**Background**

We hire out six-axis industrial robot arms to packers and small machine shops, for weeks to months at a time. The arms are shipped often, set up by people who didn't train on them, run two shifts and get knocked. We need a small arm for loading machines and packing. It runs from our existing separate controller.

**Goals**

- Carry 5 kg, gripper included, with its centre of mass up to 50 mm ahead of the tool flange and 30 mm off its axis. Moves load it to 3 g, 150 N.
- Reach 706 mm from the base's upright axis to the wrist centre.
- Turn at 300°/s or more on every axis, and at least 150° each way at the base.
- Repeat within ±0.03 mm.
- Stay put on every axis when power fails.
- Know its position after six months unplugged.
- Let a technician renew wear parts and lubricant with the arm on its stand.
- Bring twenty 24 V signal wires and two air lines from the base to the forearm, with nothing hanging outside.

**Constraints**

- 1,500 arms a year; build cost at most 5,500 dollars without controller.
- At most 35 kg, for a two-person lift.
- Forearm at most 130 mm wide, to enter machine doors; no other moving link wider than 220 mm.
- Supply from the controller: 200 V, 1,000 W.
- Indoors, 0 to 40 °C, IP30, bolted upright in a guarded cell.
- Our stands take four M10 bolts on a 160 mm square. Our grippers fit ISO 9409-1-31.5-4-M5.
- The maker is a general machinery firm. It has printing, sheet metal, welding, machining, moulding, foundry and assembly departments, and outside suppliers for forging, extrusion, gears, heat treatment, plating and electronics.

---

**1. What the load asks of each axis**

I take the arm stretched level, with the payload 50 mm beyond the flange. That is about 750 mm from axis 2, so holding takes 49 N × 0.75 m = 37 N m, plus about 50 N m for the links (masses estimated). At 3 g the payload's share becomes 150 × 0.75 = 112 N m.

| Axis | Motor, reduction | Hold, N m | With 150 N at the tool, N m | Rated / peak, N m |
|---|---|---|---|---|
| 1 base | 400 W, 95.6 | 0 | 125 | 85 / 216 |
| 2 shoulder | 400 W, 101 | 87 | 162 | 87 / 204 |
| 3 elbow | 200 W, 85.8 | 34 | 78 | 38 / 96 |
| 4 roll | 50 W, 78.5 | 7 | 20 | 8.7 / 26 |
| 5 bend | 50 W, 77 | 7 | 20 | 8.6 / 25 |
| 6 flange | 50 W, 50 | 1.5 | 4.5 | 5.6 / 16 |

Rated and peak values count 70 % efficiency and the reducers' limits. Axis 2 has no continuous margin at full stretch. A larger motor and reducer would cost mass and money for a pose that is rarely held. This stays open: if the weighed links or the heat test ask for more, axis 2 needs both.

**2. Strain-wave gears in every joint**

Planetary gears are cheaper, but 3 arc minutes of play on axis 1 is 0.69 mm at the flange, 786 mm out. Strain-wave gears have practically none. On axis 1 a spur pair of 34 and 65 teeth comes first. Its 0.06 mm of play gives 0.06 / 32.5 / 50 × 786 = 0.03 mm, or ±0.015.

**3. Motors inside the lower arm**

A motor in line with the shoulder would start at the near cheek's floor, 66 mm from the middle, and end at 66 + 126 = 192 mm. With the other side's 98 mm the arm would be 290 mm wide, against 220 allowed. So motors 2 and 3 lie across the arm, between its two cheeks, and drive by belts under the near cover. The 126 mm motor then ends 60 mm from the middle on the far side, and the arm is 196 mm wide.

Shoulder and elbow are each a barrel between two cheeks, on a ball bearing at each side. The peak of axis 1 twists the shoulder pair, 76.5 mm apart, with 216 / 0.0765 = 2.8 kN. The thinner bearing, 80 × 100 × 10 mm, carries about 13 kN at rest. Eight M6 screws pass axis 2's peak by friction: 8 × 12.5 kN × 0.15 × 15 mm = 225 N m, against 204. Alone, the four 4 mm dowels would bear 204 / (4 × 0.0165) = 3.1 kN each, 246 MPa in shear; they are unhardened, so I don't count on them. At the arm's waist, counting only the four 4.5 × 12 mm rims, that peak gives 204,000 / (2 × 54 × 99.5) = 19 MPa, against about 60 for A356-T6 in fatigue. Notches and axis 1's twist are still to be added.

**4. A narrow forearm with separate brakes**

A braked 50 W motor is 97 mm long. Mounted across the forearm from a plate 29 mm off centre, it would end 68 mm out on the other side. Two of them make 136 mm before covers, against 130 allowed. Unbraked motors are 57 mm long and fit one above the other. Each drives a small separate brake by its own belt, and the forearm is 115 mm wide. The brake's 0.25 N m compares with 7 / 77 = 0.09 N m at the motor.

The price is two more belts. If a brake belt breaks, that wrist axis can drop, so the controller tests every brake at start.

Axis 5 is driven along the near prong. Axis 6 goes along the far prong and through mitre gears into the wrist.

**5. Wires through the joints**

An outside hose would snag in transport and in machine doors. One harness runs through a 30 mm bore in axis 1, along the far side of the arm and through an 18.5 mm pipe in axis 4. Steel tongues tie it on both sides of each joint that it crosses, so it twists between ties. On axis 4, 190° over 318 mm is 597° a metre, against about 670 for the air hoses. On axis 3, tied at home, 190° over 260 mm would be 731 if all of it went into twist. So the harness is tied there with the elbow at 60°, mid-range: 130° makes 500. Axes 1 and 2 make 523 and 484. The hoses' life must still be tested on all four; axis 4 twists them most.

The rear panel holds two plugs, the user sockets, the air ports and the battery. Six encoders draw 6 × 20 µA; a 1.2 Ah cell lasts 10,000 h unplugged. The cell is changed with the robot live, while the encoders run on the controller's 5 V. The emergency stop must be pressed first, to cut the motors' 200 V and close the brakes; the 5 V stays on.

**6. Castings, because of the cost limit**

Milling the lower arm from solid needs a block of about 160 × 166 × 457 mm, lugs included, or 33 kg. The whole arm link without its motors weighs about 6 kg, so over 26 kg would become chips. At 1,500 a year a steel die with sand cores pays. A356 gives light, hollow links; iron has about 2.7 times its density.

Repeated pieces save tooling too. One fork cover fits both flanks, one motor plate serves axes 2 and 3, another both wrist motors, and one cable housing both joints of the far cheek.

**7. Stops and zeroing for hired arms**

M8 screw heads meet cast blocks on axes 1 to 3, just beyond the range. On axis 2 the peak gives 204 / 0.076 = 2.7 kN. These stops don't take a blow at full speed; the controller must brake first. A wrong zero defeats that, so they need crushable buffers, worked out for full speed and load, which cost some swing. A 5 mm gauge pin through axes 1 to 3, and engraved marks on axes 4 to 6, let a technician restore the zeros after a crash.

**Making**

- Base, head, lower arm, elbow, fork, wrist body and the large covers: A356, gravity die cast, T6 outside, milled, painted. They need draft, and stock on machined faces.
- Gear case, roll flange and roll cover: milled from 6061-T6 plate.
- Housings, pipes, nose and pulleys: turned 6061-T6; pulley teeth milled. Seals run on the housings and the axis 1 pipe, so their tracks must be hard anodised; the model leaves them bare.
- Pinion, wheel, shafts, collars and the wrist's bearing holder: turned 42CrMo4; gears hobbed, seal tracks on pinion and cross shaft hardened and ground.
- Tool flange: turned C45, zinc plated, its fits cut with room for the zinc.
- Motor plates and cable brackets: laser-cut S355, bent where needed.
- Panel, battery plate and belt flanges: laser-cut DC01. Head and bottom covers: laser-cut 6061-T6.
- Gaskets: die-cut NBR.
- Battery board: FR4, etched and fitted with its components.
- Bought: motors, reducers, brakes, belts, bearings, seals, mitre gears, connectors and fasteners.

**Assembly**

1. Fit the axis 1 reducer and cable pipe under the head, set it on the base, then add wheel, gear case and motor.
2. Load the head's barrel with ring gear, bearings and seals. Lower the arm over it and slide both housings in by hand, shimmed for preload.
3. Build axis 4 in the elbow on the bench, then hang the elbow the same way.
4. Fit motors 2 and 3, their pulleys and belts. A spring gauge tightens each belt in its plate's slots.
5. Bolt on the fork, hang the bench-built wrist, and add its motors and brakes.
6. Thread the harness and tie it, at axis 3 with the elbow at 60°, then close panel and covers.
7. Grease, run in and set the zeros.

**Check against the brief**

- Payload: the peaks carry 150 N at the tool on every axis, with the links at rest. Full 3 g at full stretch is missed: axes 1 and 2 can't also speed up the links at that rate, which takes an estimated 2.1 kg m² × 26 rad/s² = 55 N m more on axis 2. Axis 3 has 96 − 78 = 18 N m left for its links; whether that suffices must be calculated. Moves at full stretch must be slower. Do you need 3 g there? Then axes 1 and 2 need larger reducers, axis 2's for 162 + 55 = 217 N m, and larger castings round them, at more mass. Whether the motors' peaks suffice is to be worked out. Holding at full stretch uses all of axis 2's rating; to be tested for heat.
- Reach: met, 88 + 310 + 307.6 = 705.6 mm, rounded to 706.
- Speed: met; axis 2 is slowest at 350°/s, or 333 if its greased reducer is kept to the usual 5,600 rpm, against 300.
- Base swing: ±170° without the stops' buffers, which may take at most 20° each way. Whether 20° is enough to stop the arm is to be worked out.
- Repeatability: to be tested.
- Holding without power: all six axes have brakes; their hold at full stretch is to be tested. On axes 2 to 6 a belt lies between motor and joint, so a broken one lets the joint drop. All seven belts need their maker's margin for hanging loads, to be worked out, and a fixed life.
- Position memory: met by calculation, about 14 months from a fresh cell. It must be renewed before less than six are left.
- Service on the stand: met for grease, battery and four of seven belts; for those of axes 2 and 3 see the last point. Axis 4's belt runs round the cable pipe, so the harness must be drawn out first; to be tested. Missed for axis 1's motor, gears, reducer and seals, which come out or are unscrewed from below. Can your stands have a 180 mm hole under the foot to let them out, with 160 mm free and within reach below it (motor 126, gear case 26, dowels 6)? The harness runs through the gear case, so it must be drawn out first here too. Renewing reducers, seals and brakes on axes 2 to 6 is to be tried, with the links propped.
- User lines: twenty wires and two hoses, all inside; hose life at axes 1 to 4 to be tested.
- Foot: met, four 12 mm holes on a 160 mm square.
- Flange: met. Screws, 40 mm rim, 20 mm bore and pin hole fit the standard. Eight screws round the bore would leave it only 12 mm, so six M3 sit on its floor instead, on a 14 mm circle, with 7 mm free above their heads. Their friction passes 6 × 3.3 kN × 0.15 × 7 mm = 21 N m, against axis 6's peak of 16.
- Mass: about 30 kg by estimate, against 35; to be summed and weighed.
- Widths: met, 115 and 196 mm.
- Supply: 200 V met. The motors' ratings add up to 1,150 W, so 1,000 W is to be tested over real cycles.
- Your controller: not shown. Do its amplifiers, encoder inputs, brake outputs and plugs suit this arm, and can it test the brakes?
- IP30 and 0 to 40 °C: to be tested.
- Cost: not costed; quotes must show at most 5,500 dollars before release. Castings, repeated pieces and catalogue gear sets serve it.
- Also known: the castings leave motors 2 and 3 only about 0.7 and 0.85 mm of their slots' 1.8 mm toward slack, so belt changes there are tight. If a new belt won't slide on, the arm's motor room must be cast longer.

**What the model still lacks**

The model below still has the old stops, bare seal tracks, and belts whose margin and life aren't worked out. All three hold up its release. So do the drives of axes 1 and 2, if you need 3 g at full stretch.

design.py (build123d, millimetres) builds the pieces and their assembly, and ends with product, the parts list, where each made piece names the folder of its shop programs. Its other words: bodies: what moves as one, the first standing still; joins: how the copies of a body hold; joints: a tree, each at 0 in the pose drawn; stops: copies that meet at the end of a range; couples: gears, screws, belts and cables; order: each copy with the way it comes from, and how far; show: about six seconds of the product at work; stands: false if it is held, hung or bolted down; mounted: what a wall, door or bench holds; yearly: how many are made in a year; spec: the ratings, loads, sizes and flows of such a product; drives: what moves each axis; tools: tool points with their payload; harnesses: wires and cables with their ends, holds and runs, cut to length; tolerances: datums, sizes and fits that matter, by piece. Part 1 of 4:

FILE: design.py
"""Six-axis industrial arm: 5 kg payload, 706 mm reach.

Each link is drawn in a frame of its own, at home: x forward, y across, z up.
The belts of axes 2, 3 and 5 run on the near side, the harness and the belt of axis 6 on the far side.
"""
from collections import defaultdict, namedtuple
from contextlib import contextmanager
from functools import cache
from math import acos, asin, atan2, cos, degrees, hypot, pi, radians, sin, sqrt, tan

from build123d import *


# ---- Skeleton
SHOULDER_X, SHOULDER_Z = 88, 330
ARM_LENGTH = 310
ROLL_Z = 40
WRIST_X = 305
FLANGE_X = 80
POSE = {"S": 2, "L": -28, "U": -2.5, "R": 0, "B": -45, "T": 0}  # degrees from home
RANGES = {"S": (-170, 170), "L": (-65, 150), "U": (-70, 190), "R": (-190, 190), "B": (-135, 135), "T": (-360, 360)}
NEAR, FAR = -1, 1
SIDES = (NEAR, FAR)

# ---- Shop standards
DRAFT = tan(radians(1.2))
STOCK = 2  # on cast faces that are machined
LEAD_IN = 0.5
POINT = 0.3  # a drill's point, in diameters
SLIP, MILLED_SLIP = 0.03, 0.1  # off a turned shaft, and off a milled spigot, that slides into its seat
SNUG = 0.01  # off a stub axle, which is pushed into its main bearing by hand
PRESS = 0.09  # on a spigot that is pressed in
PLATING = 0.008  # zinc, on each face
PIPE_GRIP, FIRM_GRIP, LIGHT_GRIP, SEAL_GRIP = 0.05, 0.025, 0.01, 0.2  # interference of the roll pipe, of bearing rings and of lip seals
WARM_GRIP = 0.00045  # that of the largest rings, in diameters
PITCH = {2.5: 0.45, 3: 0.5, 4: 0.7, 5: 0.8, 6: 1, 8: 1.25, 10: 1, 12: 1}  # M10 and M12 are fine
CLEAR = {2.5: 2.9, 3: 3.4, 4: 4.5, 5: 5.5, 6: 6.6}
COUNTERBORE = {3: 6, 4: 8, 5: 9.5}
CLINCH_NUTS = {3: (4.2, 6.3, 1.5), 4: (5.4, 7.9, 2)}  # hole, body, height
WASHERS = {3: (7, 0.5), 4: (9, 0.8)}  # captive, ISO 10673 N: outside and thickness
FLANGE_SHEET, STEEL_SHEET, COVER_SHEET, WRIST_PLATE, SMALL_PLATE, LARGE_PLATE = 1.21, 1.9, 3.04, 3.42, 4.76, 6.35
GASKET_SHEET, GASKET = 1.5, 1.25  # free and squeezed
SHIM = 0.46  # the middle pack of shim rings: 0.3, 0.1, 0.03 and 0.03. The packs run from 0.2 to 0.7
BEND_R, BEND_K, TONGUE = 3, 0.43, 11

# ---- End stops and home positions
SWIVEL_OVERRUN, OVERRUN = 1.8, 0.7  # degrees from the end of the range to the stop, on axis 1 and on axes 2 and 3
# The stops hold a drive's peak torque, 2.7 kN at most, and a run-on at teaching speed. At full speed the controller brakes each axis before them.
STOP_HEAD, STRIKER_Y = 13, 58.5
SHOULDER_STOP_H, ELBOW_STOP_H = 8, 5  # a full head and a low one
DOG_X, BLOCK_X, BLOCK_HALF = 95, -103, 7  # the swivel's dog, and the block on the base that it meets
SHOULDER_STOP_R, SHOULDER_STOPS = 76, (39, 154.5)  # degrees up from forward, on the lower arm
ELBOW_STOP_R, ELBOW_STOPS, SPARE_STOP = 64.5, (-20, 45), 12
HOME_PIN, SWIVEL_HOME, SHOULDER_HOME, ELBOW_HOME = 5, (-96, 0), (0, -67.5), (0, 63)  # a gauge pin passes through both links
MASTER_ANGLE, MASTER_Z = -35, 189  # axis 1 is pinned at this angle, in a boss that the dog passes over
TICK, TICK_DEPTH, TICK_L = 1.2, 0.5, 7  # home marks of axes 4 to 6

# ---- Base; heights from the floor
FOOT, FOOT_T, FOOT_CORNER = 194, 12, 20
ARCH_W, ARCH_H, DATUM = 110, 2.5, 100  # the relief between the four feet; the faces that the foot is pushed against
ANCHOR_SQUARE, ANCHOR_HOLE = 160, 12  # for the installer's M10 floor anchors, which are left off
DRUM_R, DRUM_TOP_R, NECK_R = 93, 90, 85
DRUM_Z, NECK_Z, BASE_TOP = 150, 176, 197
BASE_WALL = 4.5
BOX_X, BOX_HALF, BOX_TOP, BOX_BLEND = -109, 66, 178, 25
PANEL_Z, PANEL_W, PANEL_H = 91, 130, 170
PANEL_RIM = 12
SOLE_D, SOLE_Z, SOLE_CIRCLE = 180, 4.5, 166  # recess for the bottom cover
DECK_Z, DECK_TOP, GUTTER_Z = 158, 177, 165

# ---- Axis 1
GEAR_MODULE, PINION_TEETH, WHEEL_TEETH, BACKLASH = 1, 34, 65, 0.03  # the backlash comes off each gear, so the pair has twice that
GEAR_CENTRES = GEAR_MODULE * (PINION_TEETH + WHEEL_TEETH) / 2
CASE_Z, CASE_FLOOR, CASE_R, CASE_CIRCLE = 132, 142.6, 67, 122
EARTH_AT, LUG_T = (-14, 36), 0.8
CASE_DOWELS, DOWEL_ZONE = [(0, -50), (0, 50)], 0.02  # their places, and the tolerance of position of their holes
GEAR_PORT_X, GEAR_PORT_Z, OVERFLOW_Z, SWIVEL_PORT = 66, 165, 186, (-48, 0)  # grease goes in over the pinion, and out under the head's cover
DECK_PAD = [(0, 0, CASE_R), (GEAR_CENTRES + 2, 0, 25)]
CASE_RELIEF, CASE_RELIEF_OUT = 8, 1  # the motor flange's corners are stepped down, just outside the deck's pad, to clear the cast deck and its fillet
GEAR_Z, GEAR_WIDTH, WHEEL_CIRCLE = 143.5, 8.5, 48.5
RING_1_Z, HEAD_SEAT_Z = 174, 221
RING_1_D, RING_1_CIRCLE, RACE_1_D, RACE_1_CIRCLE, RACE_1_T = 110, 100, 142, 132, 30
PIPE_1_D, PIPE_1_BORE, PIPE_1_Z, PIPE_1_TOP, PIPE_1_CIRCLE = 40, 30, 133.5, 236, 51

# ---- Turning head
SKIRT_R, SKIRT_Z, SKIRT_TOP = 95, 199, 215
# Rows: height, rear x, front x, half width, corner radius
NECK_ROWS = [(210, -91, 91, 91, 88), (222, -89, 89, 88, 85), (234, -85, 86, 78, 73), (246, -81, 85, 62, 48), (258, -79, 87, 53, 28),
             (270, -79, 94, 49, 20), (282, -79, 99, 48, 18), (294, -79, 100, 48, 18), (306, -79, 100, 48, 18), (318, -79, 100, 48, 18), (330, -79, 100, 48, 18)]
NECK_WALL, HEAD_FLOOR = 5.5, 245
BARREL_R, BARREL_HALF = 60, 52
SHOULDER_PORT, SHOULDER_PORT_Z = (SHOULDER_X - 20, -22), 384  # grease inlet
HATCH_X, HATCH_Z, HATCH_SLOPE = -34, 277, 34
HATCH_L, HATCH_W, HATCH_CORNER, HATCH_RIM = 92, 80, 18, 12
HEAD_WEB, HEAD_PAD = -0.5, 5  # far faces of the wall behind the reducer
HEAD_EARTH, HEAD_EARTH_Z = (-30, -17), 246  # under the cover

# ---- Lower arm; widths from the middle plane, outlines as circles (x, z, radius), hollow ones negative
ARM_OUTLINE = [(0, 0, 64), (142, 84, -100), (142, 241, -100), (0, ARM_LENGTH, 57), (238, 255, 300)]
CHEEK_BOSS, CHEEK_IN, CHEEK_FLOOR, CHEEK_OUT, ARM_RIM, ARM_WALL = 53, 60, 66, 80, 11, 4.5
ARM_COVER_H, ARM_COVER_BEVEL, ARM_COVER_WALL, ARM_COVER_SEAT = 18, 20, 3, 3
ARM_SCREWS = [(0, -58), (50, 30), (36, 133), (36, 232), (51, 310), (0, 361), (-51, 310), (-56, 232), (-57, 122), (-57, 30)]
ARM_COVER_GATE = (36.5, 160)  # pad inside the rim
BRIDGE_Z, BRIDGE_TOP, LUG_OUT = 61.5, 195.5, 74
TUNNEL_Z, TUNNEL_TOP, ARM_EARTH = 65.3, 191, (-32, 202)

# ---- Axes 2 and 3; widths from the middle plane
SEAL_Y, BEARING_Y, INPUT_BEARING_Y = 45, 44, 63
HOUSING_FLANGE_T, HUB_Y, ARM_BELT_Y = 5, 74, 77.5
Trunnion = namedtuple("Trunnion", "journal seat width land seal flange circle screws")
LARGE = Trunnion(80, 100, 10, 90, 110, 105, 98, 12)
SMALL = Trunnion(65, 90, 13, 75, 100, 91, 83, 8)
# Cup sets of sizes 25, 20 and flat 17. The boss in the cup's bottom is piloted in its housing, and screwed on from inside the cup.
# Axes 2 and 3 pass 230 and 130 N m by their screws' friction, and 330 and 150 by four dowels alone; their peaks are 204 and 96.
CupSet = namedtuple("CupSet", "pitch_d ring_d ring_y ring_t circle screws screw boss tail empty", defaults=(None,))
Boss = namedtuple("Boss", "face d thickness pilot circle screws screw length pin pin_circle", defaults=(0, 0))
CUP_2 = CupSet(63, 85, 12, 10, 75, 16, 4, Boss(46, 40, 5, 2, 30, 8, 6, 16, 4, 33), "6000")
CUP_3 = CupSet(51, 70, 21.5, 6, 62, 16, 3, Boss(48.5, 32, 5, 2, 24, 8, 5, 14, 3, 27), "6800", empty=15)  # the roll belt runs behind that hole of the ring
CUP_5 = CupSet(43.2, 60, 12, 4, 54, 6, 3, Boss(24.5, 27, 3, 1.2, 21.5, 10, 3, 8), None)
TAIL_PROUD = 1.5  # the bearing at the input shaft's tail stands so far out of the barrel's web
BEARINGS = {"688": (8, 16, 5), "608": (8, 22, 7), "6800": (10, 19, 5), "6000": (10, 26, 8), "6803": (17, 26, 5), "6903": (17, 30, 7), "6806": (30, 42, 7),
            "6808": (40, 52, 7), "6809": (45, 58, 7), "6810": (50, 65, 7), "6811": (55, 72, 9), "6913": (65, 90, 13), "6816": (80, 100, 10)}
DOWELS, DOWEL_L = {4: "Dowel", 3: "Small dowel"}, 12

# ---- Wave springs behind the floating input bearings of axes 1 and 4. They take up 0.25 each way, and press with 240 and 80 N
WaveSpring = namedtuple("WaveSpring", "bore outside strip waves fitted free")
WAVE_SPRINGS = {"S": WaveSpring(60, 64.5, 0.6, 6, 2, 3.3), "R": WaveSpring(38, 41.6, 0.4, 5, 1.5, 2.5)}

# ---- Belts: pitch, width, length, teeth at the motor and at the load
Belt = namedtuple("Belt", "pitch width length driver driven")
BELTS = {"L": Belt(5, 10, 305, 22, 22), "U": Belt(5, 10, 390, 17, 18), "R": Belt(3, 6, 219, 26, 40),
         "B": Belt(3, 6, 285, 20, 19), "T": Belt(3, 6, 300, 20, 20), "brake": Belt(3, 6, 150, 20, 20)}
# Pulleys 5M and 3M, after ISO 13050: pitch line above the tips, the gap's depth, root radius, flank angle and tip radius, belt back
Groove = namedtuple("Groove", "rise depth root flare tip back")
GROOVES = {5: Groove(0.57, 2.1, 1.55, 6, 0.5, 1.5), 3: Groove(0.38, 1.25, 0.9, 9, 0.25, 1.1)}
TAKE_UP = {"arm": 1.8, "roll": 1, "wrist": 0.7, "brake": 0.8}  # each way, in the slots of the motor plates
RATIOS = {"S": 50, "L": 100, "U": 80, "R": 50, "B": 80, "T": 50}
PULLEY_FLANGE = 1.5
KEYS = {14: (5, 2.3), 11: (4, 1.8), 10: (3, 1.4), 8: (2, 1)}  # DIN 6885: width, depth in the hub
END_SCREWS = {14: 5, 11: 4, 10: 4, 8: 3}  # by shaft
MOTOR_2_X, MOTOR_3_X, MOTOR_4_Y = -16, -19, 7.5

# ---- Servo motors: flange, length, flange thickness, pilot, bolt circle, screw, shaft, shoulder, shaft length
# Catalogue frames of 60 and 40, ordered with short keyed shafts.
Motor = namedtuple("Motor", "square length flange_t pilot circle screw shaft shoulder reach")
MOTOR_400 = Motor(60, 126, 6, 50, 70, 5, 14, 4, 20)
MOTOR_200 = Motor(60, 110, 6, 50, 70, 5, 11, 4, 20)
MOTOR_50_BRAKED = Motor(40, 97, 5, 30, 46, 4, 8, 3, 12.5)
MOTOR_50 = Motor(40, 57, 5, 30, 46, 4, 8, 3, 20)

# ---- Elbow casing; from axis 3
ELBOW_R, ELBOW_HALF, ELBOW_REAR, ELBOW_TOP, ELBOW_NOSE_X, ELBOW_NOSE_R = 56, 48, -53, 97, 60, 50
ELBOW_WEB, ELBOW_ROOM = 13.5, 29  # inner faces beside the motor
ELBOW_COVER_SCREWS = [(y, z) for y in (-40, 40) for z in (-36, 60)]
# Rows: depth behind the casing, bottom, top, half width
ELBOW_COVER_ROWS = [(0, -52, 85, 47), (12, -51, 80, 46.5), (24, -50, 71, 45.5), (35, -46, 59, 43), (43, -39, 45, 38), (48, -27, 28, 29)]
ELBOW_PORT, ELBOW_EARTH = 28, (-38, -21)
TOP_PADS, EYE_Y, EYE_THREAD = (38, -17), 29, 16  # the front pad takes two lifting eyes DIN 580 M8, whose shanks are 13 long
ROLL_COVER_EARS, ROLL_COVER_X, ROLL_COVER_SCREWS = 67, 71, [(-22, -52), (22, -52), (22, 52), (-22, 52)]

# ---- Axis 4; x from axis 3
MOTOR_4_X, BELT_4_X, SHAFT_4_X, ELBOW_WALL_X, RACE_4_X, RING_4_X = 17.5, 24, 33.5, 35, 46, 75
REAR_SEAL_4, FRONT_SEAL_4 = (40, 47, 4), (30, 37, 4)  # on the input shaft, outside its two bearings
FRONT_SEAL_4_X = RING_4_X + BEARINGS["6806"][2] + WAVE_SPRINGS["R"].fitted
RING_4_D, RING_4_CIRCLE, RACE_4_D, RACE_4_CIRCLE, RACE_4_T = 60, 54, 80, 74, 19
PIPE_4_D, PIPE_4_BORE, PIPE_4_X, PULLEY_4_CIRCLE = 21.5, 18.5, 15, 29
PULLEY_4_PILOT, PULLEY_4_SUNK = 36, 2  # the recess in the input shaft's end that centres the pulley's hub
PIPE_4_SEAT, PIPE_4_COLLAR, PIPE_4_COLLAR_T = 23, 24.4, 1.5
ROLL_PORT_X, ROLL_PORT_Y, ROLL_PORT_Z = 41, 24, 57  # grease goes in behind the reducer, on the near side
ROLL_VENT_X, ROLL_VENT_R, ROLL_GALLERY = 80, 23.7, 48  # it leaves in front of the teeth, through the roll flange's far edge
MOTOR_4_SCREWS = [(24.6, 5), (24.6, 22), (24, 62)]
ELBOW_TIE_X, ELBOW_TIE_Z, ELBOW_TIE_SCREWS = -30, 29, [(-38, 0), (38, 0)]

# ---- Forearm; x from axis 3
ROLL_FLANGE_X, FORK_X, FORK_WALL_X, FORK_GAP_X = 73, 87, 94, 229
FORK_SPIGOT, FORK_SPIGOT_X = 61, 94
FORK_HIGH, FORK_END_R, FORK_HALF, FORK_WALL = 49, 45, 51, 4.5
PRONG_IN, PRONG_FLOOR = 33, 38.5
FORK_COVER_T, FORK_COVER_SKIN, FORK_COVER_SEAT = 6.5, 3, 3.5
FORK_SCREWS = [(344, 0), *[(x, s * z) for x, z in ((94, 38.5), (140, 44), (243, 44), (304, 40)) for s in SIDES]]
FORK_BOLTS = [(y, z) for y in (-25, 25) for z in (-26, 26)]
FORK_DOWEL, FORK_DOWEL_DEEP, FORK_EARTH = (-41, 0), 8, (116, -38)  # the dowel is shut in between two blind holes
FORK_CORNER = 14
PRONG_PAD_X, PRONG_PAD_L, PRONG_PAD_Z = 259, 28, 51
USER_PAD_Z, USER_SOCKETS, AIR_OUTLETS = 52, [(120, 2), (120, 23)], [(150, 24), (164, 24)]
WRIST_PLATE_Y, WRIST_MOTOR_Z, BRAKE_Z, BRAKE_PULLEY_Y = 29, 21.5, 19.3, 32.5
WRIST_PLATE_SCREWS = [(26, 15), (26, -13), (-72, 15)]  # from the motor
BRAKE_D, BRAKE_L, BRAKE_Y, BRAKE_CIRCLE = 38, 20, 11, 32
BRAKE_SOCKET = (-5, 11)  # in the brake's back
LEAD_TIE, LEAD_BAR = (-48, -39.5), 4  # from the motor: the bar of its plate that the other motor's leads are tied to

# ---- Wrist; from the wrist centre
WRIST_R, WRIST_HALF, NOSE_D = 37, 32, 63
NOSE_X, NOSE_SEAT, CAP_X, NOSE_END, CAP_SPIGOT = 43, 61.4, 68, 72, 60.2
MITRE_PORTS, MITRE_PORT_Z = [(-14, -8), (-14, 8)], 32  # grease ports
FLANGE_PORTS, FLANGE_PORT_Z, FLANGE_PASSAGE_Z = [(33, -14), (33, 14)], 28.5, 10
WRIST_SEAL_Y, WRIST_BEARING_Y, WRIST_HUB_Y = 27, 26.5, 41
BEND_SIDE = Trunnion(50, 65, 7, 56, 66, 69, 63, 8)
GEAR_SIDE = Trunnion(45, 58, 7, 56, 66, 69, 63, 8)
MITRE_TEETH, MITRE_BACK, MITRE_PIN = 20, 20, 16
UNIT_6_D, UNIT_6_X, UNIT_6_CIRCLE, OUTPUT_6_X, OUTPUT_6_CIRCLE = 60, 58, 54, 65.5, 14
SNAP_X, SNAP_GROOVE, SNAP_D, SNAP_T = NOSE_X - 12, 16.4, 19.9, 1.2  # a snap ring SW 17 holds the input shaft of axis 6 in its bearings
UNIT_6_PILOT = 48
HOLDER_X, HOLDER_D, HOLDER_T = NOSE_X - 2, 45, 2.5  # the ring that keeps that shaft's bearings in the wrist body
HOLDER_PINS, HOLDER_PIN, HOLDER_PIN_DEEP = [(0, -18), (0, 18)], 3, 10.6
TOOL_D, TOOL_CIRCLE, TOOL_BORE, TOOL_BORE_DEEP, TOOL_PILOT = 40, 31.5, 20, 10, 7  # the flange's own screws sit on the bore's floor, round the pilot

# ---- Rear panel; across and up from its middle, as seen from behind
PLUGS, PLUG_LENGTHS, PLUG_SCREWS = [(35, 27), (35, -36)], (106, 70), [(0, -25), (0, 25)]
INSERT_W, INSERT_H = 29.4, 34.2  # a double module of the modular heavy-duty series
HOOD_W, HOOD_H, HOOD_Z, PIVOT_Z, PEG_Z = 35, 41, 11, 7.5, 18
GLAND_L = 17
G_QUARTER = 13.157  # ISO 228 G1/4
HOSE_D, HOSE_BORE = 3, 2.1
PANEL_SOCKETS = [(-10, 58), (-36, 58)]
PANEL_EARTH = (14, 62)
AIR_INLETS = [(-10, 32), (-36, 32)]
BATTERY_AT, BATTERY_W, BATTERY_H, BATTERY_SCREWS = (-19, -28), 58, 84, [(0, -37), (0, 37)]
CELL_D, CELL_L, CELL_DOWN, CLIP_DOWN = 14.5, 25, 20, 6  # a 1/2 AA cell
CLIP_BORE = 14
BOARD_W, BOARD_H, BOARD_T, BOARD_HOLES, BOARD_UP = 42, 26, 1.6, 33, 16


# ---------------------------------------------------------------- outlines and features

def polar(radius, angle, centre=(0, 0)):
    return centre[0] + radius * cos(radians(angle)), centre[1] + radius * sin(radians(angle))


def ring(diameter, count, start=None, centre=(0, 0)):
    """A bolt circle; it straddles the axes unless a start angle is given."""
    first = 180 / count if start is None else start
    return [polar(diameter / 2, first + 360 * k / count, centre) for k in range(count)]


def level(z, way=1):
    return Plane((0, 0, z), (1, 0, 0), (0, 0, way))


def flank(width, side, x=0, z=0):
    """A plane that looks out of a link's side. On the far side its second axis points down."""
    return Plane((x, side * width, z), (1, 0, 0), (0, side, 0))


def across(x, way=1, y=0, z=0):
    """A plane that looks forward or back; its second axis points up."""
    return Plane((x, y, z), (0, way, 0), (way, 0, 0))


def handed(items, side):
    """Points or circles (x, z), as they lie on the flank of that side."""
    return list(items) if side == NEAR else [(x, -z, *rest) for x, z, *rest in reversed(items)]


def corners(*points):
    """The circles that round an anticlockwise polygon of (x, y, radius)."""
    circles = []
    for before, (x, y, r), after in zip(points[-1:] + points[:-1], points, points[1:] + points[:1]):
        a, b = (Vector(p[0] - x, p[1] - y).normalized() for p in (before, after))
        centre = Vector(x, y) + (a + b).normalized() * (r / sin(acos(a.dot(b)) / 2))
        circles.append((centre.X, centre.Y, r if b.cross(a).Z > 0 else -r))
    return circles


def oblong(x0, y0, x1, y1, r):
    return corners((x0, y0, r), (x1, y0, r), (x1, y1, r), (x0, y1, r))


def centred(width, height, r):
    return oblong(-width / 2, -height / 2, width / 2, height / 2, r)


def outline(circles, inset=0):
    """The wire of arcs and tangents that runs anticlockwise round the circles."""
    circles = [(x, y, r - inset) for x, y, r in circles]
    if len(circles) == 1:
        return Wire.make_circle(circles[0][2], Plane(circles[0][:2]))
    pairs = list(zip(circles, circles[1:] + circles[:1]))
    normals = [degrees(atan2(b[1] - a[1], b[0] - a[0]) - acos((a[2] - b[2]) / hypot(b[0] - a[0], b[1] - a[1]))) for a, b in pairs]
    edges = []
    for k, (a, b) in enumerate(pairs):
        enter, leave = normals[k - 1], normals[k]
        turn = (leave - enter) % 360 - (360 if a[2] < 0 else 0)
        edges.append(Edge.make_three_point_arc(*(polar(a[2], t, a) for t in (enter, enter + turn / 2, leave))))
        edges.append(Edge.make_line(polar(a[2], leave, a), polar(b[2], leave, b)))
    return Wire(edges)


def prism(plane, circles, start, end, inset=0):
    return Solid.extrude(plane.offset(start) * Face(outline(circles, inset)), plane.z_dir * (end - start))


def stepped(plane, circles, levels):
    """An outline lofted through (height, inset) levels."""
    return Solid.make_loft([plane.offset(height) * outline(circles, inset) for height, inset in levels], ruled=True)


def drafted(plane, circles, start, end, inset=0):
    """An outline that has its size at the end, and grows by the draft toward the start."""
    return stepped(plane, circles, [(start, inset - DRAFT * abs(end - start)), (end, inset)])


def crowned(circles, half, inset=0):
    """A side outline, drafted both ways from the parting in the middle plane."""
    return stepped(Plane.XZ, circles, [(-half, inset), (0, inset - DRAFT * half), (half, inset)])


def spun(points, plane=Plane.XY):
    """A profile of (radius, height), revolved about the plane's normal."""
    return plane * Solid.revolve(Face(Wire.make_polygon([(r, 0, z) for r, z in points])), 360, Axis.Z)


def stairs(start, steps):
    """The profile of (diameter, end) steps that follow each other from a start height."""
    points = []
    for diameter, end in steps:
        points += [(diameter / 2, start), (diameter / 2, end)]
        start = end
    return points


def rod(plane, start, *steps):
    return spun([(0, start), *stairs(start, steps), (0, steps[-1][1])], plane)


def tight(diameter):
    """The bore that holds a bearing's outer ring: M7 up to 30, N7 up to 80 and P7 above, so that the aluminium still grips at 60 C."""
    return round(diameter - (round(WARM_GRIP * diameter, 2) if diameter > 80 else FIRM_GRIP if diameter > 30 else LIGHT_GRIP), 3)


def k5(diameter):
    """The journal that holds a bearing's inner ring."""
    return round(diameter + (LIGHT_GRIP if diameter >= 10 else LIGHT_GRIP / 2), 3)


class Turned(namedtuple("Turned", "start outside inside edge mouth", defaults=((), LEAD_IN, 0))):
    """A round piece of (diameter, end) steps, outside and inside, with its edges chamfered; those at its start may be flared to a mouth."""

    def profile(self):
        inside = self.inside or [(0, self.outside[-1][1])]
        sharp = [Vector(p) for p in stairs(self.start, self.outside) + stairs(self.start, inside)[::-1]]
        points = []
        for before, p, after in zip(sharp[-1:] + sharp[:-1], sharp, sharp[1:] + sharp[:1]):
            a, b = before - p, after - p
            size = min(max(self.edge, self.mouth * (p.Y == self.start)), 0.4 * a.length, 0.4 * b.length)
            points += [p + a.normalized() * size, p + b.normalized() * size] if size and p.X and b.cross(a).Z > 0 else [p]
        return [(p.X, p.Y) for p in points]

    def section(self):
        return Face(Wire.make_polygon([(r, 0, z) for r, z in self.profile()]))


class Facing(namedtuple("Facing", "plane circles")):
    """An open face, milled flat all over its outline."""

    def solids(self):
        return [prism(self.plane, self.circles, 0, STOCK + 1, inset=-4)]


class Pocket(namedtuple("Pocket", "plane circles height")):
    """A milled recess with its floor on the plane."""

    def solids(self):
        return [prism(self.plane, self.circles, 0, self.height)]


class Sunken(Pocket):
    """A pad deep inside a casting, faced from the hole in its middle."""


class Spigot(namedtuple("Spigot", "plane circles depth")):
    """An outline that is left standing, when all round it is milled down from the plane."""

    def solids(self):
        return [prism(self.plane, self.circles, -self.depth, 0, inset=-60) - prism(self.plane, self.circles, -self.depth, 0)]


class Tick(namedtuple("Tick", "plane start angle")):
    """An engraved line. Two of them stand in line across a joint that is at home."""

    def ends(self):
        return [self.start, polar(TICK_L, self.angle, self.start)]

    def solids(self):
        return [prism(self.plane, [(x, y, TICK / 2) for x, y in self.ends()], -TICK_DEPTH, 1)]


class Bore(namedtuple("Bore", "plane steps seats", defaults=((),))):
    """A stepped bore of (diameter, depth). The diameters named as seats are finish bored, with a lead-in."""

    def holding(self, bearing):
        """The same bore, with that seat tight for a bearing; the others are H7."""
        sizes = {bearing: tight(bearing)}
        return self._replace(steps=[(sizes.get(d, d), depth) for d, depth in self.steps], seats=[sizes.get(d, d) for d in self.seats])

    def solids(self):
        points, top, wider = [(0, 0)], 0, 1000
        for diameter, depth in self.steps:
            r, lead = diameter / 2, diameter in self.seats and wider - diameter > 3 * LEAD_IN
            points += [(r + LEAD_IN, -top), (r, -top - LEAD_IN)] if lead else [(r, -top)]
            points.append((r, -depth))
            top, wider = depth, diameter
        return [spun([*points, (0, -top)], self.plane)]


class LineBore(Bore):
    """One of two seats on one axis, which are finished in one set-up."""


class Holes(namedtuple("Holes", "plane points kind d depth")):
    """Holes that are "drilled", "flat" bottomed, "tapped" or "reamed" to a depth."""

    def pilot(self):
        """The drill's diameter, and the depth of that diameter."""
        if self.kind == "tapped":
            return round(self.d - PITCH[self.d] + 0.001, 2 if self.d < 3 else 1), self.depth + 1.6 * PITCH[self.d]
        return (round(self.d - 0.2, 1), self.depth + 1) if self.kind == "reamed" else (self.d, self.depth)

    def solids(self):
        drill, deep = self.pilot()
        steps = [(self.d, -self.depth)] + [(drill, -deep)] * (drill < self.d)
        hole = spun([(0, 0), *stairs(0, steps), (0, -deep - POINT * drill * (self.kind != "flat"))])
        return [self.plane * Pos(*p[:2]) * hole for p in self.points]


def counterbored(plane, points, screw, sunk, through):
    return [Holes(plane, points, "flat", COUNTERBORE[screw], sunk), Holes(plane.offset(-sunk), points, "drilled", CLEAR[screw], through - sunk)]


def spot_faces(seat, points, sunk):
    return Holes(seat.offset(sunk), points, "flat", 10.5, sunk)


def grease_ports(seat, points, sunk, deep):
    """M5 threads in spot faces, with the passages behind them."""
    return [spot_faces(seat, points, sunk), Holes(seat, points, "drilled", 4.2, deep), Holes(seat, points, "tapped", 5, 7.5)]


def stop_seats(plane, radius, angles, head):
    """The hollows in a striker, where the heads of the two stop bolts land."""
    return [Pocket(plane.offset(CHEEK_IN - head - 1), [(*point, STOP_HEAD / 2)], head + 1) for point in (polar(radius, angle) for angle in angles)]


def keepers(bearing):
    """The places of the two washers that hold a bearing's outer ring in."""
    return ring(BEARINGS[bearing][1] + 6.4, 2, 90)


def ring_holes(gears):
    return ring(gears.circle, gears.screws, 90)


def ring_screws(gears):
    """The holes of a reducer's ring that take a screw."""
    return [point for number, point in enumerate(ring_holes(gears), 1) if number != gears.empty]


def boss_pins(boss):
    """The places of the dowels in a cup's boss, between its screws."""
    return ring(boss.pin_circle, 4, 0) if boss.pin else []


def machine(cuts):
    """Takes the machined features off the part that is being built."""
    for feature in cuts:
        add(feature.solids(), mode=Mode.SUBTRACT, clean=False)


def pitch_radius(belt, teeth):
    return teeth * belt.pitch / (2 * pi)


def centres(belt):
    """The distance between the shafts that the belt's length gives."""
    small, large = pitch_radius(belt, belt.driver), pitch_radius(belt, belt.driven)
    free = belt.length - pi * (small + large)
    return (free + sqrt(free ** 2 - 8 * (large - small) ** 2)) / 4


def run(belt, aside):
    """How far apart the shafts lie along a link, when one stands aside by so much."""
    return sqrt(centres(BELTS[belt]) ** 2 - aside ** 2)


def shifted(points, by):
    return [(x + by[0], y + by[1], *rest) for x, y, *rest in points]


# ---- Places that several pieces share
MOTOR_2_AT = (MOTOR_2_X, run("L", MOTOR_2_X))
MOTOR_3_AT = (MOTOR_3_X, ARM_LENGTH - run("U", MOTOR_3_X))
MOTOR_4_AT = (MOTOR_4_Y, ROLL_Z - run("R", MOTOR_4_Y))
WRIST_MOTOR_AT = {side: (WRIST_X - run(axis, WRIST_MOTOR_Z), WRIST_MOTOR_Z) for side, axis in zip(SIDES, "BT")}  # each on its own flank
BRAKE_AT = (-run("brake", WRIST_MOTOR_Z - BRAKE_Z), BRAKE_Z - WRIST_MOTOR_Z)  # from its motor
ARM_PLATE_SCREWS = [(-21, -38), (39, -17), (39, 17)]  # from the motor; the plate of axis 3 is turned over
ARM_PLATE_HOLES = shifted(ARM_PLATE_SCREWS, MOTOR_2_AT) + shifted(handed(ARM_PLATE_SCREWS, FAR), MOTOR_3_AT)
PANEL = across(BOX_X, -1, z=PANEL_Z)
PANEL_SCREWS = [(i * (PANEL_W - PANEL_RIM) / 2, j * (PANEL_H - PANEL_RIM) / 2) for i in (-1, 0, 1) for j in (-1, 0, 1) if i or j]
HATCH = Plane(Pos(HATCH_X, 0, HATCH_Z) * Rot(0, -HATCH_SLOPE, 0))
HATCH_SCREWS = [(x, s * y) for x, y in ((-36, 30), (0, 34), (36, 30)) for s in SIDES]
CASE_SCREWS = [polar(CASE_CIRCLE / 2, 45 * k) for k in range(1, 8)]
SOLE_SCREWS = [polar(SOLE_CIRCLE / 2, s * angle) for angle in (45, 100, 155) for s in SIDES]
TIE_SCREWS, TIE_REACH = [(-13, 0), (13, 0)], 18
BASE_BRACKET = Plane((-38, 0, CASE_Z), (0, 1, 0), (0, 0, -1))
GEAR_PORT, OVERFLOW_PORT = across(NECK_R, z=GEAR_PORT_Z), across(NECK_R - 1.5, z=OVERFLOW_Z)
ROLL_PORT = flank(ELBOW_HALF - 1.2, NEAR, ROLL_PORT_X, ROLL_PORT_Z)
ROLL_VENT = across(FORK_HALF + 2, z=ROLL_VENT_X)
MASTER_HOLE = polar(SWIVEL_HOME[0], MASTER_ANGLE)
EYES = [(TOP_PADS[0], s * EYE_Y) for s in SIDES]
UNIT_6_SCREWS, FLANGE_PASSAGES = ring(UNIT_6_CIRCLE, 8, 0), [(y, FLANGE_PASSAGE_Z) for _, y in FLANGE_PORTS]
OUTPUT_6_SCREWS = ring(OUTPUT_6_CIRCLE, 6)  # they pass 21 N m by friction; the peak is 16
PANEL_NUTS = {4: shifted(BATTERY_SCREWS, BATTERY_AT), 3: [hole for plug in PLUGS for hole in shifted(PLUG_SCREWS, plug)]}
BOARD_POSTS = [(s * BOARD_HOLES / 2, BOARD_UP) for s in SIDES]
HEAD_TIE = Plane(flank(HEAD_PAD, FAR, SHOULDER_X, SHOULDER_Z).location * Rot(0, 0, 50) * Pos(0, 21))
ARM_TIES = [Plane(flank(CHEEK_FLOOR, FAR, 0, z).location * Rot(0, 0, turn)) for z, turn in ((57, 180), (199, 0))]


# ---------------------------------------------------------------- castings
# Each has a body as the die forms it, sand cores for its hollows, and its machined features.

def finished(body, cores, cuts):
    with BuildPart() as part:
        add(body)
        for core in cores:
            add(core, mode=Mode.SUBTRACT)
        machine(cuts)
    return part.part


@cache
def base_body():
    with BuildPart() as part:
        with BuildSketch(Plane.XZ.rotated((0, 0, 180))):  # drum, shoulder and neck
            with BuildLine():
                Polyline((NECK_R, NECK_Z), (NECK_R - 0.5, BASE_TOP + STOCK), (0, BASE_TOP + STOCK), (0, FOOT_T), (DRUM_R + 2, FOOT_T))
                RadiusArc((DRUM_R + 2, FOOT_T), (DRUM_R, FOOT_T + 3), 4)
                Line((DRUM_R, FOOT_T + 3), (DRUM_TOP_R, DRUM_Z))
                swell = TangentArc((DRUM_TOP_R, DRUM_Z), (NECK_R + 2, NECK_Z - 10), tangent=(-DRAFT, 1))
                TangentArc(swell @ 1, (NECK_R, NECK_Z), tangent=swell % 1)
            make_face()
        revolve(axis=Axis.Z)
        add(stepped(Plane.XY, centred(FOOT, FOOT, FOOT_CORNER), [(-STOCK, 0), (FOOT_T - 1.5, 0.3), (FOOT_T, 1.5)]))
        edge = DATUM + 1.5
        for pad in (oblong(88, -36, edge, -22, 3), oblong(88, 22, edge, 36, 3), oblong(-27, -edge, 27, -88, 3)):
            add(stepped(Plane.XY, pad, [(-STOCK, 0), (FOOT_T - 2, 0.3), (FOOT_T - 0.7, 1)]))
        blend = [(BOX_X - STOCK + 4, 4 - BOX_HALF, 4), (-68, -BOX_HALF - BOX_BLEND, -BOX_BLEND), (*polar(84, 236), 4)]
        box = blend + handed(blend, FAR)
        add(stepped(Plane.XY, box, [(-STOCK, -DRAFT * BOX_TOP), (BOX_TOP - 3, 0), (BOX_TOP - 1, 0.6), (BOX_TOP, 2)]))
        for side in SIDES:  # pads for the swivel's optional stop bolts
            add(drafted(Plane.XY, [(-99, side * 22, 7), (-99, side * 46, 7)], BOX_TOP - 1, BOX_TOP + 3))
        add(drafted(Plane.XY, oblong(BLOCK_X, -BLOCK_HALF, -78, BLOCK_HALF, 3), BOX_TOP - 1, BASE_TOP + STOCK))  # the fixed stop
        add(drafted(Plane.XY, [(*MASTER_HOLE, 6), (*polar(3 - NECK_R, MASTER_ANGLE), 6)], BOX_TOP - 1, MASTER_Z))
    return part.part


@cache
def base_cores():
    with BuildPart() as room:
        add(spun([(0, FOOT_T), (DRUM_R - BASE_WALL - 3, FOOT_T), (DRUM_R - BASE_WALL, FOOT_T + 3), (DRUM_TOP_R - BASE_WALL + 0.3, DRUM_Z),
                  (DRUM_TOP_R - BASE_WALL - 0.5, DECK_Z - 2), (DRUM_TOP_R - BASE_WALL - 3, DECK_Z + 1), (31, DECK_Z + 1), (31, DECK_TOP), (59, DECK_TOP), (60, DECK_TOP - 5), (64, DECK_TOP - 5),
                  (66, GUTTER_Z), (78, GUTTER_Z), (NECK_R - 5, GUTTER_Z + 3), (NECK_R - 5, BASE_TOP + 20), (0, BASE_TOP + 20)]))
        add(prism(PANEL, oblong(-BOX_HALF + 4, -78.5, BOX_HALF - 4, DECK_Z + 1 - PANEL_Z, 3), -60, -11))
        add(prism(Plane.XY, DECK_PAD, DECK_Z - STOCK, DECK_Z + 1), mode=Mode.SUBTRACT)
        add(rod(Plane.XY, DECK_Z - STOCK, (62, DECK_Z + 1)))
        add(prism(Plane.XY, oblong(57, -6, NECK_R, 6, 2), GUTTER_Z - 2, GEAR_PORT_Z + 6), mode=Mode.SUBTRACT)  # rib round the grease inlet
        add(prism(Plane.XY, gear_case_hull(), -20, FOOT_T + 8, inset=-1.5))
        add(prism(PANEL, centred(PANEL_W - 2 * PANEL_RIM, PANEL_H - 2 * PANEL_RIM, 8), -12, STOCK))
        add(prism(PANEL, centred(PANEL_W + 18, PANEL_H + 22, 8), STOCK, 22))
        attic = [(BOX_X + 15.5, 57, 4), (BOX_X + 15.5, -57, 4), (-69.5, -57, 4), (0, 0, -NECK_R), (-69.5, 57, 4)]
        add(prism(Plane.XY, attic, DRUM_Z - 10, BOX_TOP - 5))
    return [room.part]


def gear_case_hull():
    corner = MOTOR_400.circle / sqrt(8)
    return [(GEAR_CENTRES + corner, -corner, 5.5), (GEAR_CENTRES + corner, corner, 5.5), (0, 0, CASE_R)]


def base_cuts():
    under, deck = level(0, -1), level(DECK_Z, -1)
    return [
        Facing(under, centred(FOOT + 36, FOOT + 8, FOOT_CORNER)),
        Bore(under, [(SOLE_D, SOLE_Z)]),
        *[Pocket(level(ARCH_H, -1), centred(*size, 10), ARCH_H + 1) for size in ((FOOT + 60, ARCH_W), (ARCH_W, FOOT + 30))],
        *[Pocket(level(FOOT_T, -1), beyond, FOOT_T) for beyond in (oblong(DATUM, -50, DATUM + 20, 50, 9), oblong(-50, DATUM, 50, DATUM + 20, 9))],
        Holes(level(SOLE_Z, -1), SOLE_SCREWS, "tapped", 4, 9.5),
        Holes(under, ring(ANCHOR_SQUARE * sqrt(2), 4), "drilled", ANCHOR_HOLE, FOOT_T + 1),
        Holes(under, [(62, s * 85) for s in SIDES], "reamed", 6, FOOT_T + 1),
        Holes(under, [(-60, -85)], "reamed", 12, FOOT_T + 1),
        Holes(under, [(85, -60)], "tapped", 6, FOOT_T + 2.5),  # for the installer's earth strap
        Sunken(deck, [(x, y, r + 0.6) for x, y, r in DECK_PAD], STOCK + 1),
        *counterbored(deck, ring(RING_1_CIRCLE, 16), 5, 5.5, RING_1_Z - DECK_Z + 1),
        Holes(deck, CASE_SCREWS, "tapped", 4, 10),
        Holes(deck, [(GEAR_PORT_X, 0)], "drilled", 5, GEAR_PORT_Z - DECK_Z + 1),
        Facing(level(BASE_TOP), [(0, 0, NECK_R), (BLOCK_X, 0, BLOCK_HALF)]),
        Bore(level(DECK_TOP), [(RING_1_D, DECK_TOP - RING_1_Z), (72, 13), (66, DECK_TOP - DECK_Z + STOCK + 1)], (RING_1_D, 72)),
        Holes(level(RING_1_Z), CASE_DOWELS, "reamed", 4, RING_1_Z - DECK_Z + 1),
        Holes(level(MASTER_Z), [MASTER_HOLE], "reamed", HOME_PIN, 8),
        Holes(level(BOX_TOP + 3), [(-99, s * y) for y in (23, 34, 45) for s in SIDES], "tapped", 5, 7),
        Pocket(PANEL, centred(PANEL_W + 40, PANEL_H + 50, 20), 7),
        Holes(PANEL, PANEL_SCREWS, "tapped", 4, 8),
        *grease_ports(GEAR_PORT, [(0, 0)], 4.5, NECK_R - GEAR_PORT_X),
        *grease_ports(OVERFLOW_PORT, [(0, 0)], 2, 10),
    ]


def make_base():
    return finished(base_body(), base_cores(), base_cuts())


def neck(rows, wall=0):
    """The head flows from its round skirt into a neck with flat sides."""
    sections = []
    for z, rear, front, half, corner in rows:
        lean = 2 * DRAFT * (half - corner)
        shape = [(rear + corner + lean, corner - half, corner), (front - corner - lean, corner - half, corner), (front - corner, 0, corner),
                 (front - corner - lean, half - corner, corner), (rear + corner + lean, half - corner, corner), (rear + corner, 0, corner)]
        sections.append(level(z - wall / 2 * (half > BARREL_HALF)) * outline(shape, wall))
    return Solid.make_loft(sections)


def under_hatch(rise):
    """All that lies under the head's sloping back, when that stands so far above the hatch's seat."""
    low, high = (HATCH.from_local_coords((along, 0, rise)) for along in (-90, 110))
    return corners((low.X, SKIRT_Z, 1), (130, SKIRT_Z, 1), (130, high.Z, 1), (high.X, high.Z, 1), (low.X, low.Z, 1))


@cache
def head_body():
    with BuildPart() as part:
        add(neck(NECK_ROWS))
        add(crowned(under_hatch(-0.2), 100), mode=Mode.INTERSECT)
        add(spun([(0, SKIRT_Z - STOCK), (SKIRT_R, SKIRT_Z - STOCK), (SKIRT_R, SKIRT_TOP - 2), (SKIRT_R - 5, SKIRT_TOP + 2), (0, SKIRT_TOP + 2)]))
        for turn in (0, 180):  # lugs for the stop dog and the home pin
            lug = corners((80, -38, 3), (101, -20, 6), (102, 0, 60), (101, 20, 6), (80, 38, 3))
            add(stepped(Plane.XY.rotated((0, 0, turn)), lug, [(SKIRT_Z - STOCK, 0), (SKIRT_TOP - 2.5, 0), (SKIRT_TOP - 0.5, 2.5)]))
        ramp = corners((70, 204, 5), (104, 204, 5), (85, 239, 5), (70, 239, 5))  # the front lug runs up into the neck
        add(stepped(Plane.XZ, ramp, [(-21, 4), (-17, 0.5), (0, 0), (17, 0.5), (21, 4)]))
        add(crowned([(SHOULDER_X, SHOULDER_Z, BARREL_R - 0.6)], BARREL_HALF + STOCK))
        far, (front, rear) = flank(0, FAR, SHOULDER_X, SHOULDER_Z), shoulder_stop_ends()
        striker = [(*polar(SHOULDER_STOP_R + out, angle), 3) for out, angle in ((-8, front + 1.5), (8, front + 1.5), (8, rear - 1.5), (-8, rear - 1.5))]
        add(drafted(far, corners(*striker), 0, STRIKER_Y))
        add(drafted(far, handed([(*SHOULDER_HOME, 6.5), (0, -50, 12)], FAR), 0, BARREL_HALF - 1))
    return part.part


def shoulder_stop_ends():
    """Where the two stop bolts end their travel, as angles on the head's far flank."""
    return RANGES["L"][1] + OVERRUN - SHOULDER_STOPS[0], RANGES["L"][0] - OVERRUN - SHOULDER_STOPS[1] + 360

@cache
def head_cores():
    near, far = (flank(0, side, SHOULDER_X, SHOULDER_Z) for side in SIDES)
    with BuildPart() as room:  # the harness's way from the swivel to the far cheek
        add(neck(NECK_ROWS[3:], NECK_WALL))
        add(prism(Plane.XZ, under_hatch(-9), -80, 80), mode=Mode.INTERSECT)
        split(bisect_by=level(HEAD_FLOOR))
        add([rod(near, -HEAD_WEB, (2 * BARREL_R + 2, 60)), rod(far, 27, (2 * BARREL_R - 6, 60))], mode=Mode.SUBTRACT)
        add(rod(far, HEAD_WEB, (106, 27), (78, 35), (86, BARREL_HALF + 25)))
        add([prism(HEAD_TIE, [(x, y, 7) for x, y in TIE_SCREWS], -7, 1), prism(level(HEAD_EARTH_Z), [(*HEAD_EARTH, 5)], -2, 1.5)], mode=Mode.SUBTRACT)
        add(spun([(0, -5), (14, -5), (16.5, -1.8), (21, 0.5), (0, 0.5)], level(HEAD_FLOOR)))  # bell mouth over the swivel pipe
        add(prism(HATCH, centred(HATCH_L, HATCH_W, HATCH_CORNER), -12, 20, inset=HATCH_RIM))
    with BuildPart() as gearing:
        add(rod(near, CUP_2.ring_y + STOCK, (78, 18), (98, 29), (90, 36), (96, SEAL_Y + STOCK), (106, BARREL_HALF + 30)))
    with BuildPart() as skirt:
        add(spun([(0, SKIRT_Z - 25), (108, SKIRT_Z - 25), (108, SKIRT_Z - STOCK + 0.5), (90, SKIRT_Z - STOCK + 0.5), (89.5, 209), (85, 213), (81, 222), (77, 222),
                  (76, 216), (69, 216), (69, 219), (60, 219), (58, 237), (56, 239), (40, 239), (38, 237), (37, 219), (28, 219), (27.5, 234), (0, 234)]))
        add(prism(Plane.XY, [(DOG_X - 1, 0, 7)], SKIRT_Z - STOCK + 0.5, SKIRT_TOP), mode=Mode.SUBTRACT)
    return [room.part, gearing.part, skirt.part]


def far_bearing_bore(x, z, room):
    """The seats of the seal and bearing through which the harness passes."""
    shoulder = BARREL_HALF - BEARING_Y + SMALL.width
    return Bore(flank(BARREL_HALF, FAR, x, z), [(SMALL.seal, BARREL_HALF - SEAL_Y), (SMALL.seat, shoulder), (83, BARREL_HALF - room)],
                (SMALL.seal, SMALL.seat)).holding(SMALL.seat)


def reducer_bore(plane, size, gears, steps):
    """The seats of seal and main bearing, of the reducer's ring, and of the bearing that floats at its input shaft's tail."""
    (_, tail, width), seat = BEARINGS[gears.tail], BARREL_HALF - gears.ring_y
    steps = [*steps, (gears.ring_d, seat), (tail, seat + width - TAIL_PROUD + 0.3)]
    return Bore(plane, steps, (size.seal, size.seat, gears.ring_d, tail)).holding(size.seat)


def head_cuts():
    near, far = (flank(BARREL_HALF, side, SHOULDER_X, SHOULDER_Z) for side in SIDES)
    seat, middle, ends = BARREL_HALF - CUP_2.ring_y, far.offset(-BARREL_HALF), shoulder_stop_ends()
    return [
        Facing(level(SKIRT_Z, -1), [(0, 0, SKIRT_R + 7)]),
        Bore(level(216, -1), [(RACE_1_D, HEAD_SEAT_Z - 216), (65, 12 + WAVE_SPRINGS["S"].fitted), (60, PIPE_1_TOP - 216), (PIPE_1_BORE + 1, HEAD_FLOOR - 215)],
             (RACE_1_D, 65, 60)),
        Holes(level(SKIRT_Z, -1), [(95.5, s * 10) for s in SIDES], "tapped", 5, 24),  # for the dog of an optional limit switch
        Holes(level(SKIRT_Z, -1), [(DOG_X, 0)], "tapped", 8, 29),
        Holes(level(SKIRT_Z, -1), [SWIVEL_HOME], "reamed", HOME_PIN, 17),
        Holes(level(HEAD_SEAT_Z, -1), ring(RACE_1_CIRCLE, 12), "tapped", 5, 11.5),
        Holes(level(PIPE_1_TOP, -1), ring(PIPE_1_CIRCLE, 4), "tapped", 3, 6),
        Facing(near, [(0, 0, BARREL_R)]),
        reducer_bore(near, LARGE, CUP_2, [(LARGE.seal, BARREL_HALF - SEAL_Y), (LARGE.seat, BARREL_HALF - BEARING_Y + LARGE.width), (94, seat - 4)]),
        Holes(near.offset(-seat), ring_screws(CUP_2), "tapped", 4, 7.5),
        Facing(far, [(0, 0, BARREL_R)]),
        far_bearing_bore(SHOULDER_X, SHOULDER_Z, 26),
        Pocket(middle.offset(CHEEK_IN - SHOULDER_STOP_H - 1), [(*polar(SHOULDER_STOP_R, ends[0] - back), 8.5) for back in (3, 12)], SHOULDER_STOP_H + 1),  # the bolt's way in
        *stop_seats(middle, SHOULDER_STOP_R, ends, SHOULDER_STOP_H),
        Holes(far, handed([SHOULDER_HOME], FAR), "reamed", HOME_PIN, 8),
        Pocket(HEAD_TIE, [(x, y, 9) for x, y in TIE_SCREWS], 2),
        Holes(HEAD_TIE, TIE_SCREWS, "tapped", 4, 8),
        Pocket(HATCH, oblong(-HATCH_L / 2 - 25, -75, HATCH_L / 2 + 2, 75, 10), 4),
        Holes(HATCH, HATCH_SCREWS, "tapped", 4, 10.5),
        spot_faces(level(SHOULDER_PORT_Z), [SHOULDER_PORT], 4.5),
        Holes(level(SHOULDER_PORT_Z), [SHOULDER_PORT], "tapped", 5, 11),
        Holes(level(HEAD_FLOOR), [SWIVEL_PORT], "tapped", 5, 8),
        spot_faces(level(HEAD_EARTH_Z), [HEAD_EARTH], 1.5),
        Holes(level(HEAD_EARTH_Z), [HEAD_EARTH], "tapped", 4, 7),
    ]


def make_head():
    return finished(head_body(), head_cores(), head_cuts())


@cache
def lower_arm_body():
    lugs = {FAR: [corners((52, 12, 2), (85, 35, 7), (65, 60, 9), (36, 74, 2)), corners((-14, -57, 1), (-7, -73, 4), (7, -73, 4), (14, -57, 1)),
                  corners((-55, 66, 2), (-74, 43, 9), (-83, 14, 7), (-55, 2, 2))],
            NEAR: [corners((34, 258, 2), (63, 273, 7), (71, 291, 40), (73, 313, 7), (48, 320, 2)),
                   corners((50, 326, 2), (64, 343, 7), (52, 362, 40), (33, 374, 7), (17, 360, 2)), corners((14, 361, 1), (9, 381, 5), (-9, 381, 5), (-14, 361, 1))]}
    with BuildPart() as part:
        add(crowned(ARM_OUTLINE, CHEEK_OUT + STOCK))
        for side in SIDES:  # lugs for the stop bolts and the home pins
            add([drafted(flank(0, side), handed(lug, side), 0, LUG_OUT) for lug in lugs[side]])
    return part.part


@cache
def lower_arm_cores():
    with BuildPart() as shoulder_gap:
        under = corners((-100, -85, 5), (100, -85, 5), (100, 100, 5), (47, 100, 1), (36, BRIDGE_Z, 34), (-50, BRIDGE_Z, 10), (-66, 83, 1), (-100, 83, 5))
        add(prism(Plane.XZ, under, -CHEEK_IN, CHEEK_IN))
        for side in SIDES:
            boss = [(0, 0, BARREL_R - 0.5), *([(16, 70, 14), (-38, 64, 12)] if side == NEAR else [(12, 60, 7), (-12, 60, 7)])]
            add(stepped(flank(0, side), handed(boss, side), [(CHEEK_BOSS, 0), (CHEEK_IN - 2, -0.3), (CHEEK_IN + 0.5, -2.8)]), mode=Mode.SUBTRACT)
    with BuildPart() as elbow_gap:
        over = corners((-100, 165, 5), (-66, 165, 1), (-60, BRIDGE_TOP, 12), (24, BRIDGE_TOP, 18), (45, 140, 1), (100, 140, 5), (100, 390, 5), (-100, 390, 5))
        add(prism(Plane.XZ, over, -CHEEK_IN - 1, CHEEK_IN + 1))
        between = corners((-52, 130, 3), (52, 130, 3), (53, 205, 40), (CHEEK_IN, 234, 40), (CHEEK_IN, 400, 3), (-CHEEK_IN, 400, 3), (-CHEEK_IN, 234, 40), (-53, 205, 40))
        add(prism(across(0), between, -110, 110), mode=Mode.INTERSECT)
        bridge = corners((-65, 120, 5), (44, 120, 2), (44, 142, 5), (24, BRIDGE_TOP, 18), (-60, BRIDGE_TOP, 12), (-65, 169, 5))
        for side in SIDES:
            blend = stepped(flank(0, side), handed(bridge, side), [(42, 0.4), (48, -1), (51.5, -3.5), (53.5, -8)])
            add(blend & crowned(ARM_OUTLINE, CHEEK_OUT + STOCK, -0.5), mode=Mode.SUBTRACT)
            add(stepped(flank(0, side), handed([(0, ARM_LENGTH, 53)], side), [(CHEEK_BOSS, 0), (CHEEK_IN - 2, -0.3), (CHEEK_IN + 0.5, -2.8)]), mode=Mode.SUBTRACT)
        folded, wide = Plane(flank(0, NEAR, z=ARM_LENGTH).location * Rot(0, 0, RANGES["U"][0] - OVERRUN)), FORK_HALF + FORK_COVER_T + 1.3
        relief = oblong(FORK_X - 3, ROLL_Z - FORK_HIGH - 2, 190, ROLL_Z, 5)  # the forearm folds in between the cheeks
        add(stepped(folded, relief, [(-wide, 0), (7 - wide, -4), (wide - 7, -4), (wide, 0)]))
    with BuildPart() as tunnel:  # the room of motors 2 and 3
        low, high = TUNNEL_Z + 0.2, TUNNEL_TOP - 0.2
        motors = corners((-48, TUNNEL_Z, 4), (17, TUNNEL_Z, 8), (36, 90, 20), (36, 145, 20), (17, TUNNEL_TOP, 6), (-52, TUNNEL_TOP, 4), (-58, 165, 20), (-58, 86, 15))
        add(prism(Plane.XZ, motors, -58, 54.5))
        add(prism(flank(0, NEAR), corners((-47.5, low, 4), (15.5, low, 4), (15.3, high, 4), (-50.5, high, 4), (-50.5, 90, 4)), 45, CHEEK_OUT))
        add(prism(Plane.XZ, corners((-47.5, low, 4), (16.5, low, 6), (29, 90, 9), (29, 150, 9), (15, high, 5), (-50.5, high, 4), (-50.5, 90, 4)), -CHEEK_OUT, -45))
        add(prism(across(0), corners((-72, 204, 1), (-59, 204, 3), (-66.5, 234, 3), (-72, 234, 1)), -50, 12))  # keeps the near cheek's wall even
        for side in SIDES:
            shape, floor = handed(ARM_OUTLINE, side), flank(CHEEK_FLOOR + STOCK, side)
            add(prism(floor, shape, 0, 30, inset=ARM_WALL))
            add([boss.solids()[0] for boss in notches(floor, shape, handed(ARM_SCREWS, side), 6, CHEEK_OUT - CHEEK_FLOOR)], mode=Mode.SUBTRACT)
    bores = [rod(flank(0, side, z=z), CHEEK_BOSS, (housing.land - 2 * STOCK, CHEEK_FLOOR + STOCK)) for side, z, housing in ARM_HOUSINGS]
    return [shoulder_gap.part, elbow_gap.part, tunnel.part + bores]


ARM_HOUSINGS = [(NEAR, 0, LARGE), (NEAR, ARM_LENGTH, SMALL), (FAR, 0, SMALL), (FAR, ARM_LENGTH, SMALL)]


def lower_arm_cuts():
    cuts = []
    for side in (FAR, NEAR):
        shape = handed(ARM_OUTLINE, side)
        cuts += [Facing(flank(CHEEK_OUT, side), shape),
                 Pocket(flank(CHEEK_FLOOR, side), [(x, z, r - ARM_RIM) for x, z, r in shape], CHEEK_OUT - CHEEK_FLOOR),
                 Holes(flank(CHEEK_OUT, side), handed(ARM_SCREWS, side), "tapped", 5, 8.5)]
    for side, z, housing in ARM_HOUSINGS:
        floor = flank(CHEEK_FLOOR, side, z=z)
        cuts += [LineBore(floor, [(housing.land, CHEEK_FLOOR - CHEEK_BOSS + 1)], (housing.land,)), Holes(floor, ring(housing.circle, housing.screws), "tapped", 4, 8.5)]
    near_lug, far_lug = flank(LUG_OUT, NEAR, z=ARM_LENGTH), flank(LUG_OUT, FAR)
    return cuts + [
        Holes(flank(CHEEK_FLOOR, NEAR), ARM_PLATE_HOLES, "tapped", 4, 8.5),
        *[Holes(tie, TIE_SCREWS, "tapped", 4, 8) for tie in ARM_TIES],
        Holes(flank(CHEEK_FLOOR, FAR), handed([ARM_EARTH], FAR), "tapped", 4, 8),
        Holes(near_lug, [polar(ELBOW_STOP_R, angle) for angle in ELBOW_STOPS], "tapped", 8, 18),
        Holes(near_lug, [polar(ELBOW_STOP_R, angle + s * SPARE_STOP) for angle in ELBOW_STOPS for s in SIDES], "tapped", 6, 16.5),
        Holes(near_lug, [ELBOW_HOME], "reamed", HOME_PIN, 15),
        Holes(far_lug, [polar(SHOULDER_STOP_R, -angle) for angle in SHOULDER_STOPS], "tapped", 8, 18),
        Holes(far_lug, handed([SHOULDER_HOME], FAR), "reamed", HOME_PIN, 15),
        Holes(far_lug, handed([(72, 37), (-74, 19)], FAR), "tapped", 6, 16.5),
    ]


def make_lower_arm():
    return finished(lower_arm_body(), lower_arm_cores(), lower_arm_cuts())


@cache
def arm_cover_body(side):
    """A bevelled lid that stands on z = 0."""
    shape, screws, high, wall = handed(ARM_OUTLINE, side), handed(ARM_SCREWS, side), ARM_COVER_H, ARM_COVER_WALL
    with BuildPart() as room:
        add(stepped(Plane.XY, shape, [(-STOCK, wall), (high - 12, wall + 0.6), (high - 9.5, wall + 2.5), (high - wall, ARM_COVER_BEVEL + 1)]))
        add([stepped(Plane.XY, bay, [(-STOCK, 0), (high, -0.8)]) for bay in bays(shape, screws, 8.5)], mode=Mode.SUBTRACT)
        add(stepped(Plane.XY, *bays(shape, handed([ARM_COVER_GATE], side), 5.5), [(-STOCK, 0), (high, -0.8)]), mode=Mode.SUBTRACT)
    with BuildPart() as part:
        add(stepped(Plane.XY, shape, [(-STOCK, 0), (high - 11, 0.5), (high - 8.5, 1.4), (high - 6.5, 3.8), (high - 0.6, ARM_COVER_BEVEL - 2), (high, ARM_COVER_BEVEL + 1)]))
        add([stepped(Plane.XY, bay, [(ARM_COVER_SEAT + 1, 0), (high, -0.7)]) for bay in bays(shape, screws, 5.5)], mode=Mode.SUBTRACT)
        add(room.part, mode=Mode.SUBTRACT)
    return part.part


def bays(shape, screws, radius):
    """A round-ended strip from each screw out through the nearest edge of the outline."""
    edge, strips = outline(shape), []
    for x, y in screws:
        out = (edge.closest_points(Vector(x, y))[0] - Vector(x, y)).normalized() * 2.5 * radius
        strips.append([(x, y, radius), (x + out.X, y + out.Y, radius)])
    return strips


def notches(plane, shape, screws, radius, height):
    return [Pocket(plane, bay, height) for bay in bays(shape, screws, radius)]


def arm_cover_cuts(side):
    return [Facing(level(0, -1), handed(ARM_OUTLINE, -side)),
            Holes(level(0, -1), handed(ARM_SCREWS, -side), "drilled", CLEAR[5], ARM_COVER_SEAT + 1.5),
            Holes(level(ARM_COVER_SEAT + 1), handed(ARM_SCREWS, side), "flat", 10.5, 1)]


def make_near_arm_cover():
    return finished(arm_cover_body(NEAR), [], arm_cover_cuts(NEAR))


def make_far_arm_cover():
    return finished(arm_cover_body(FAR), [], arm_cover_cuts(FAR))
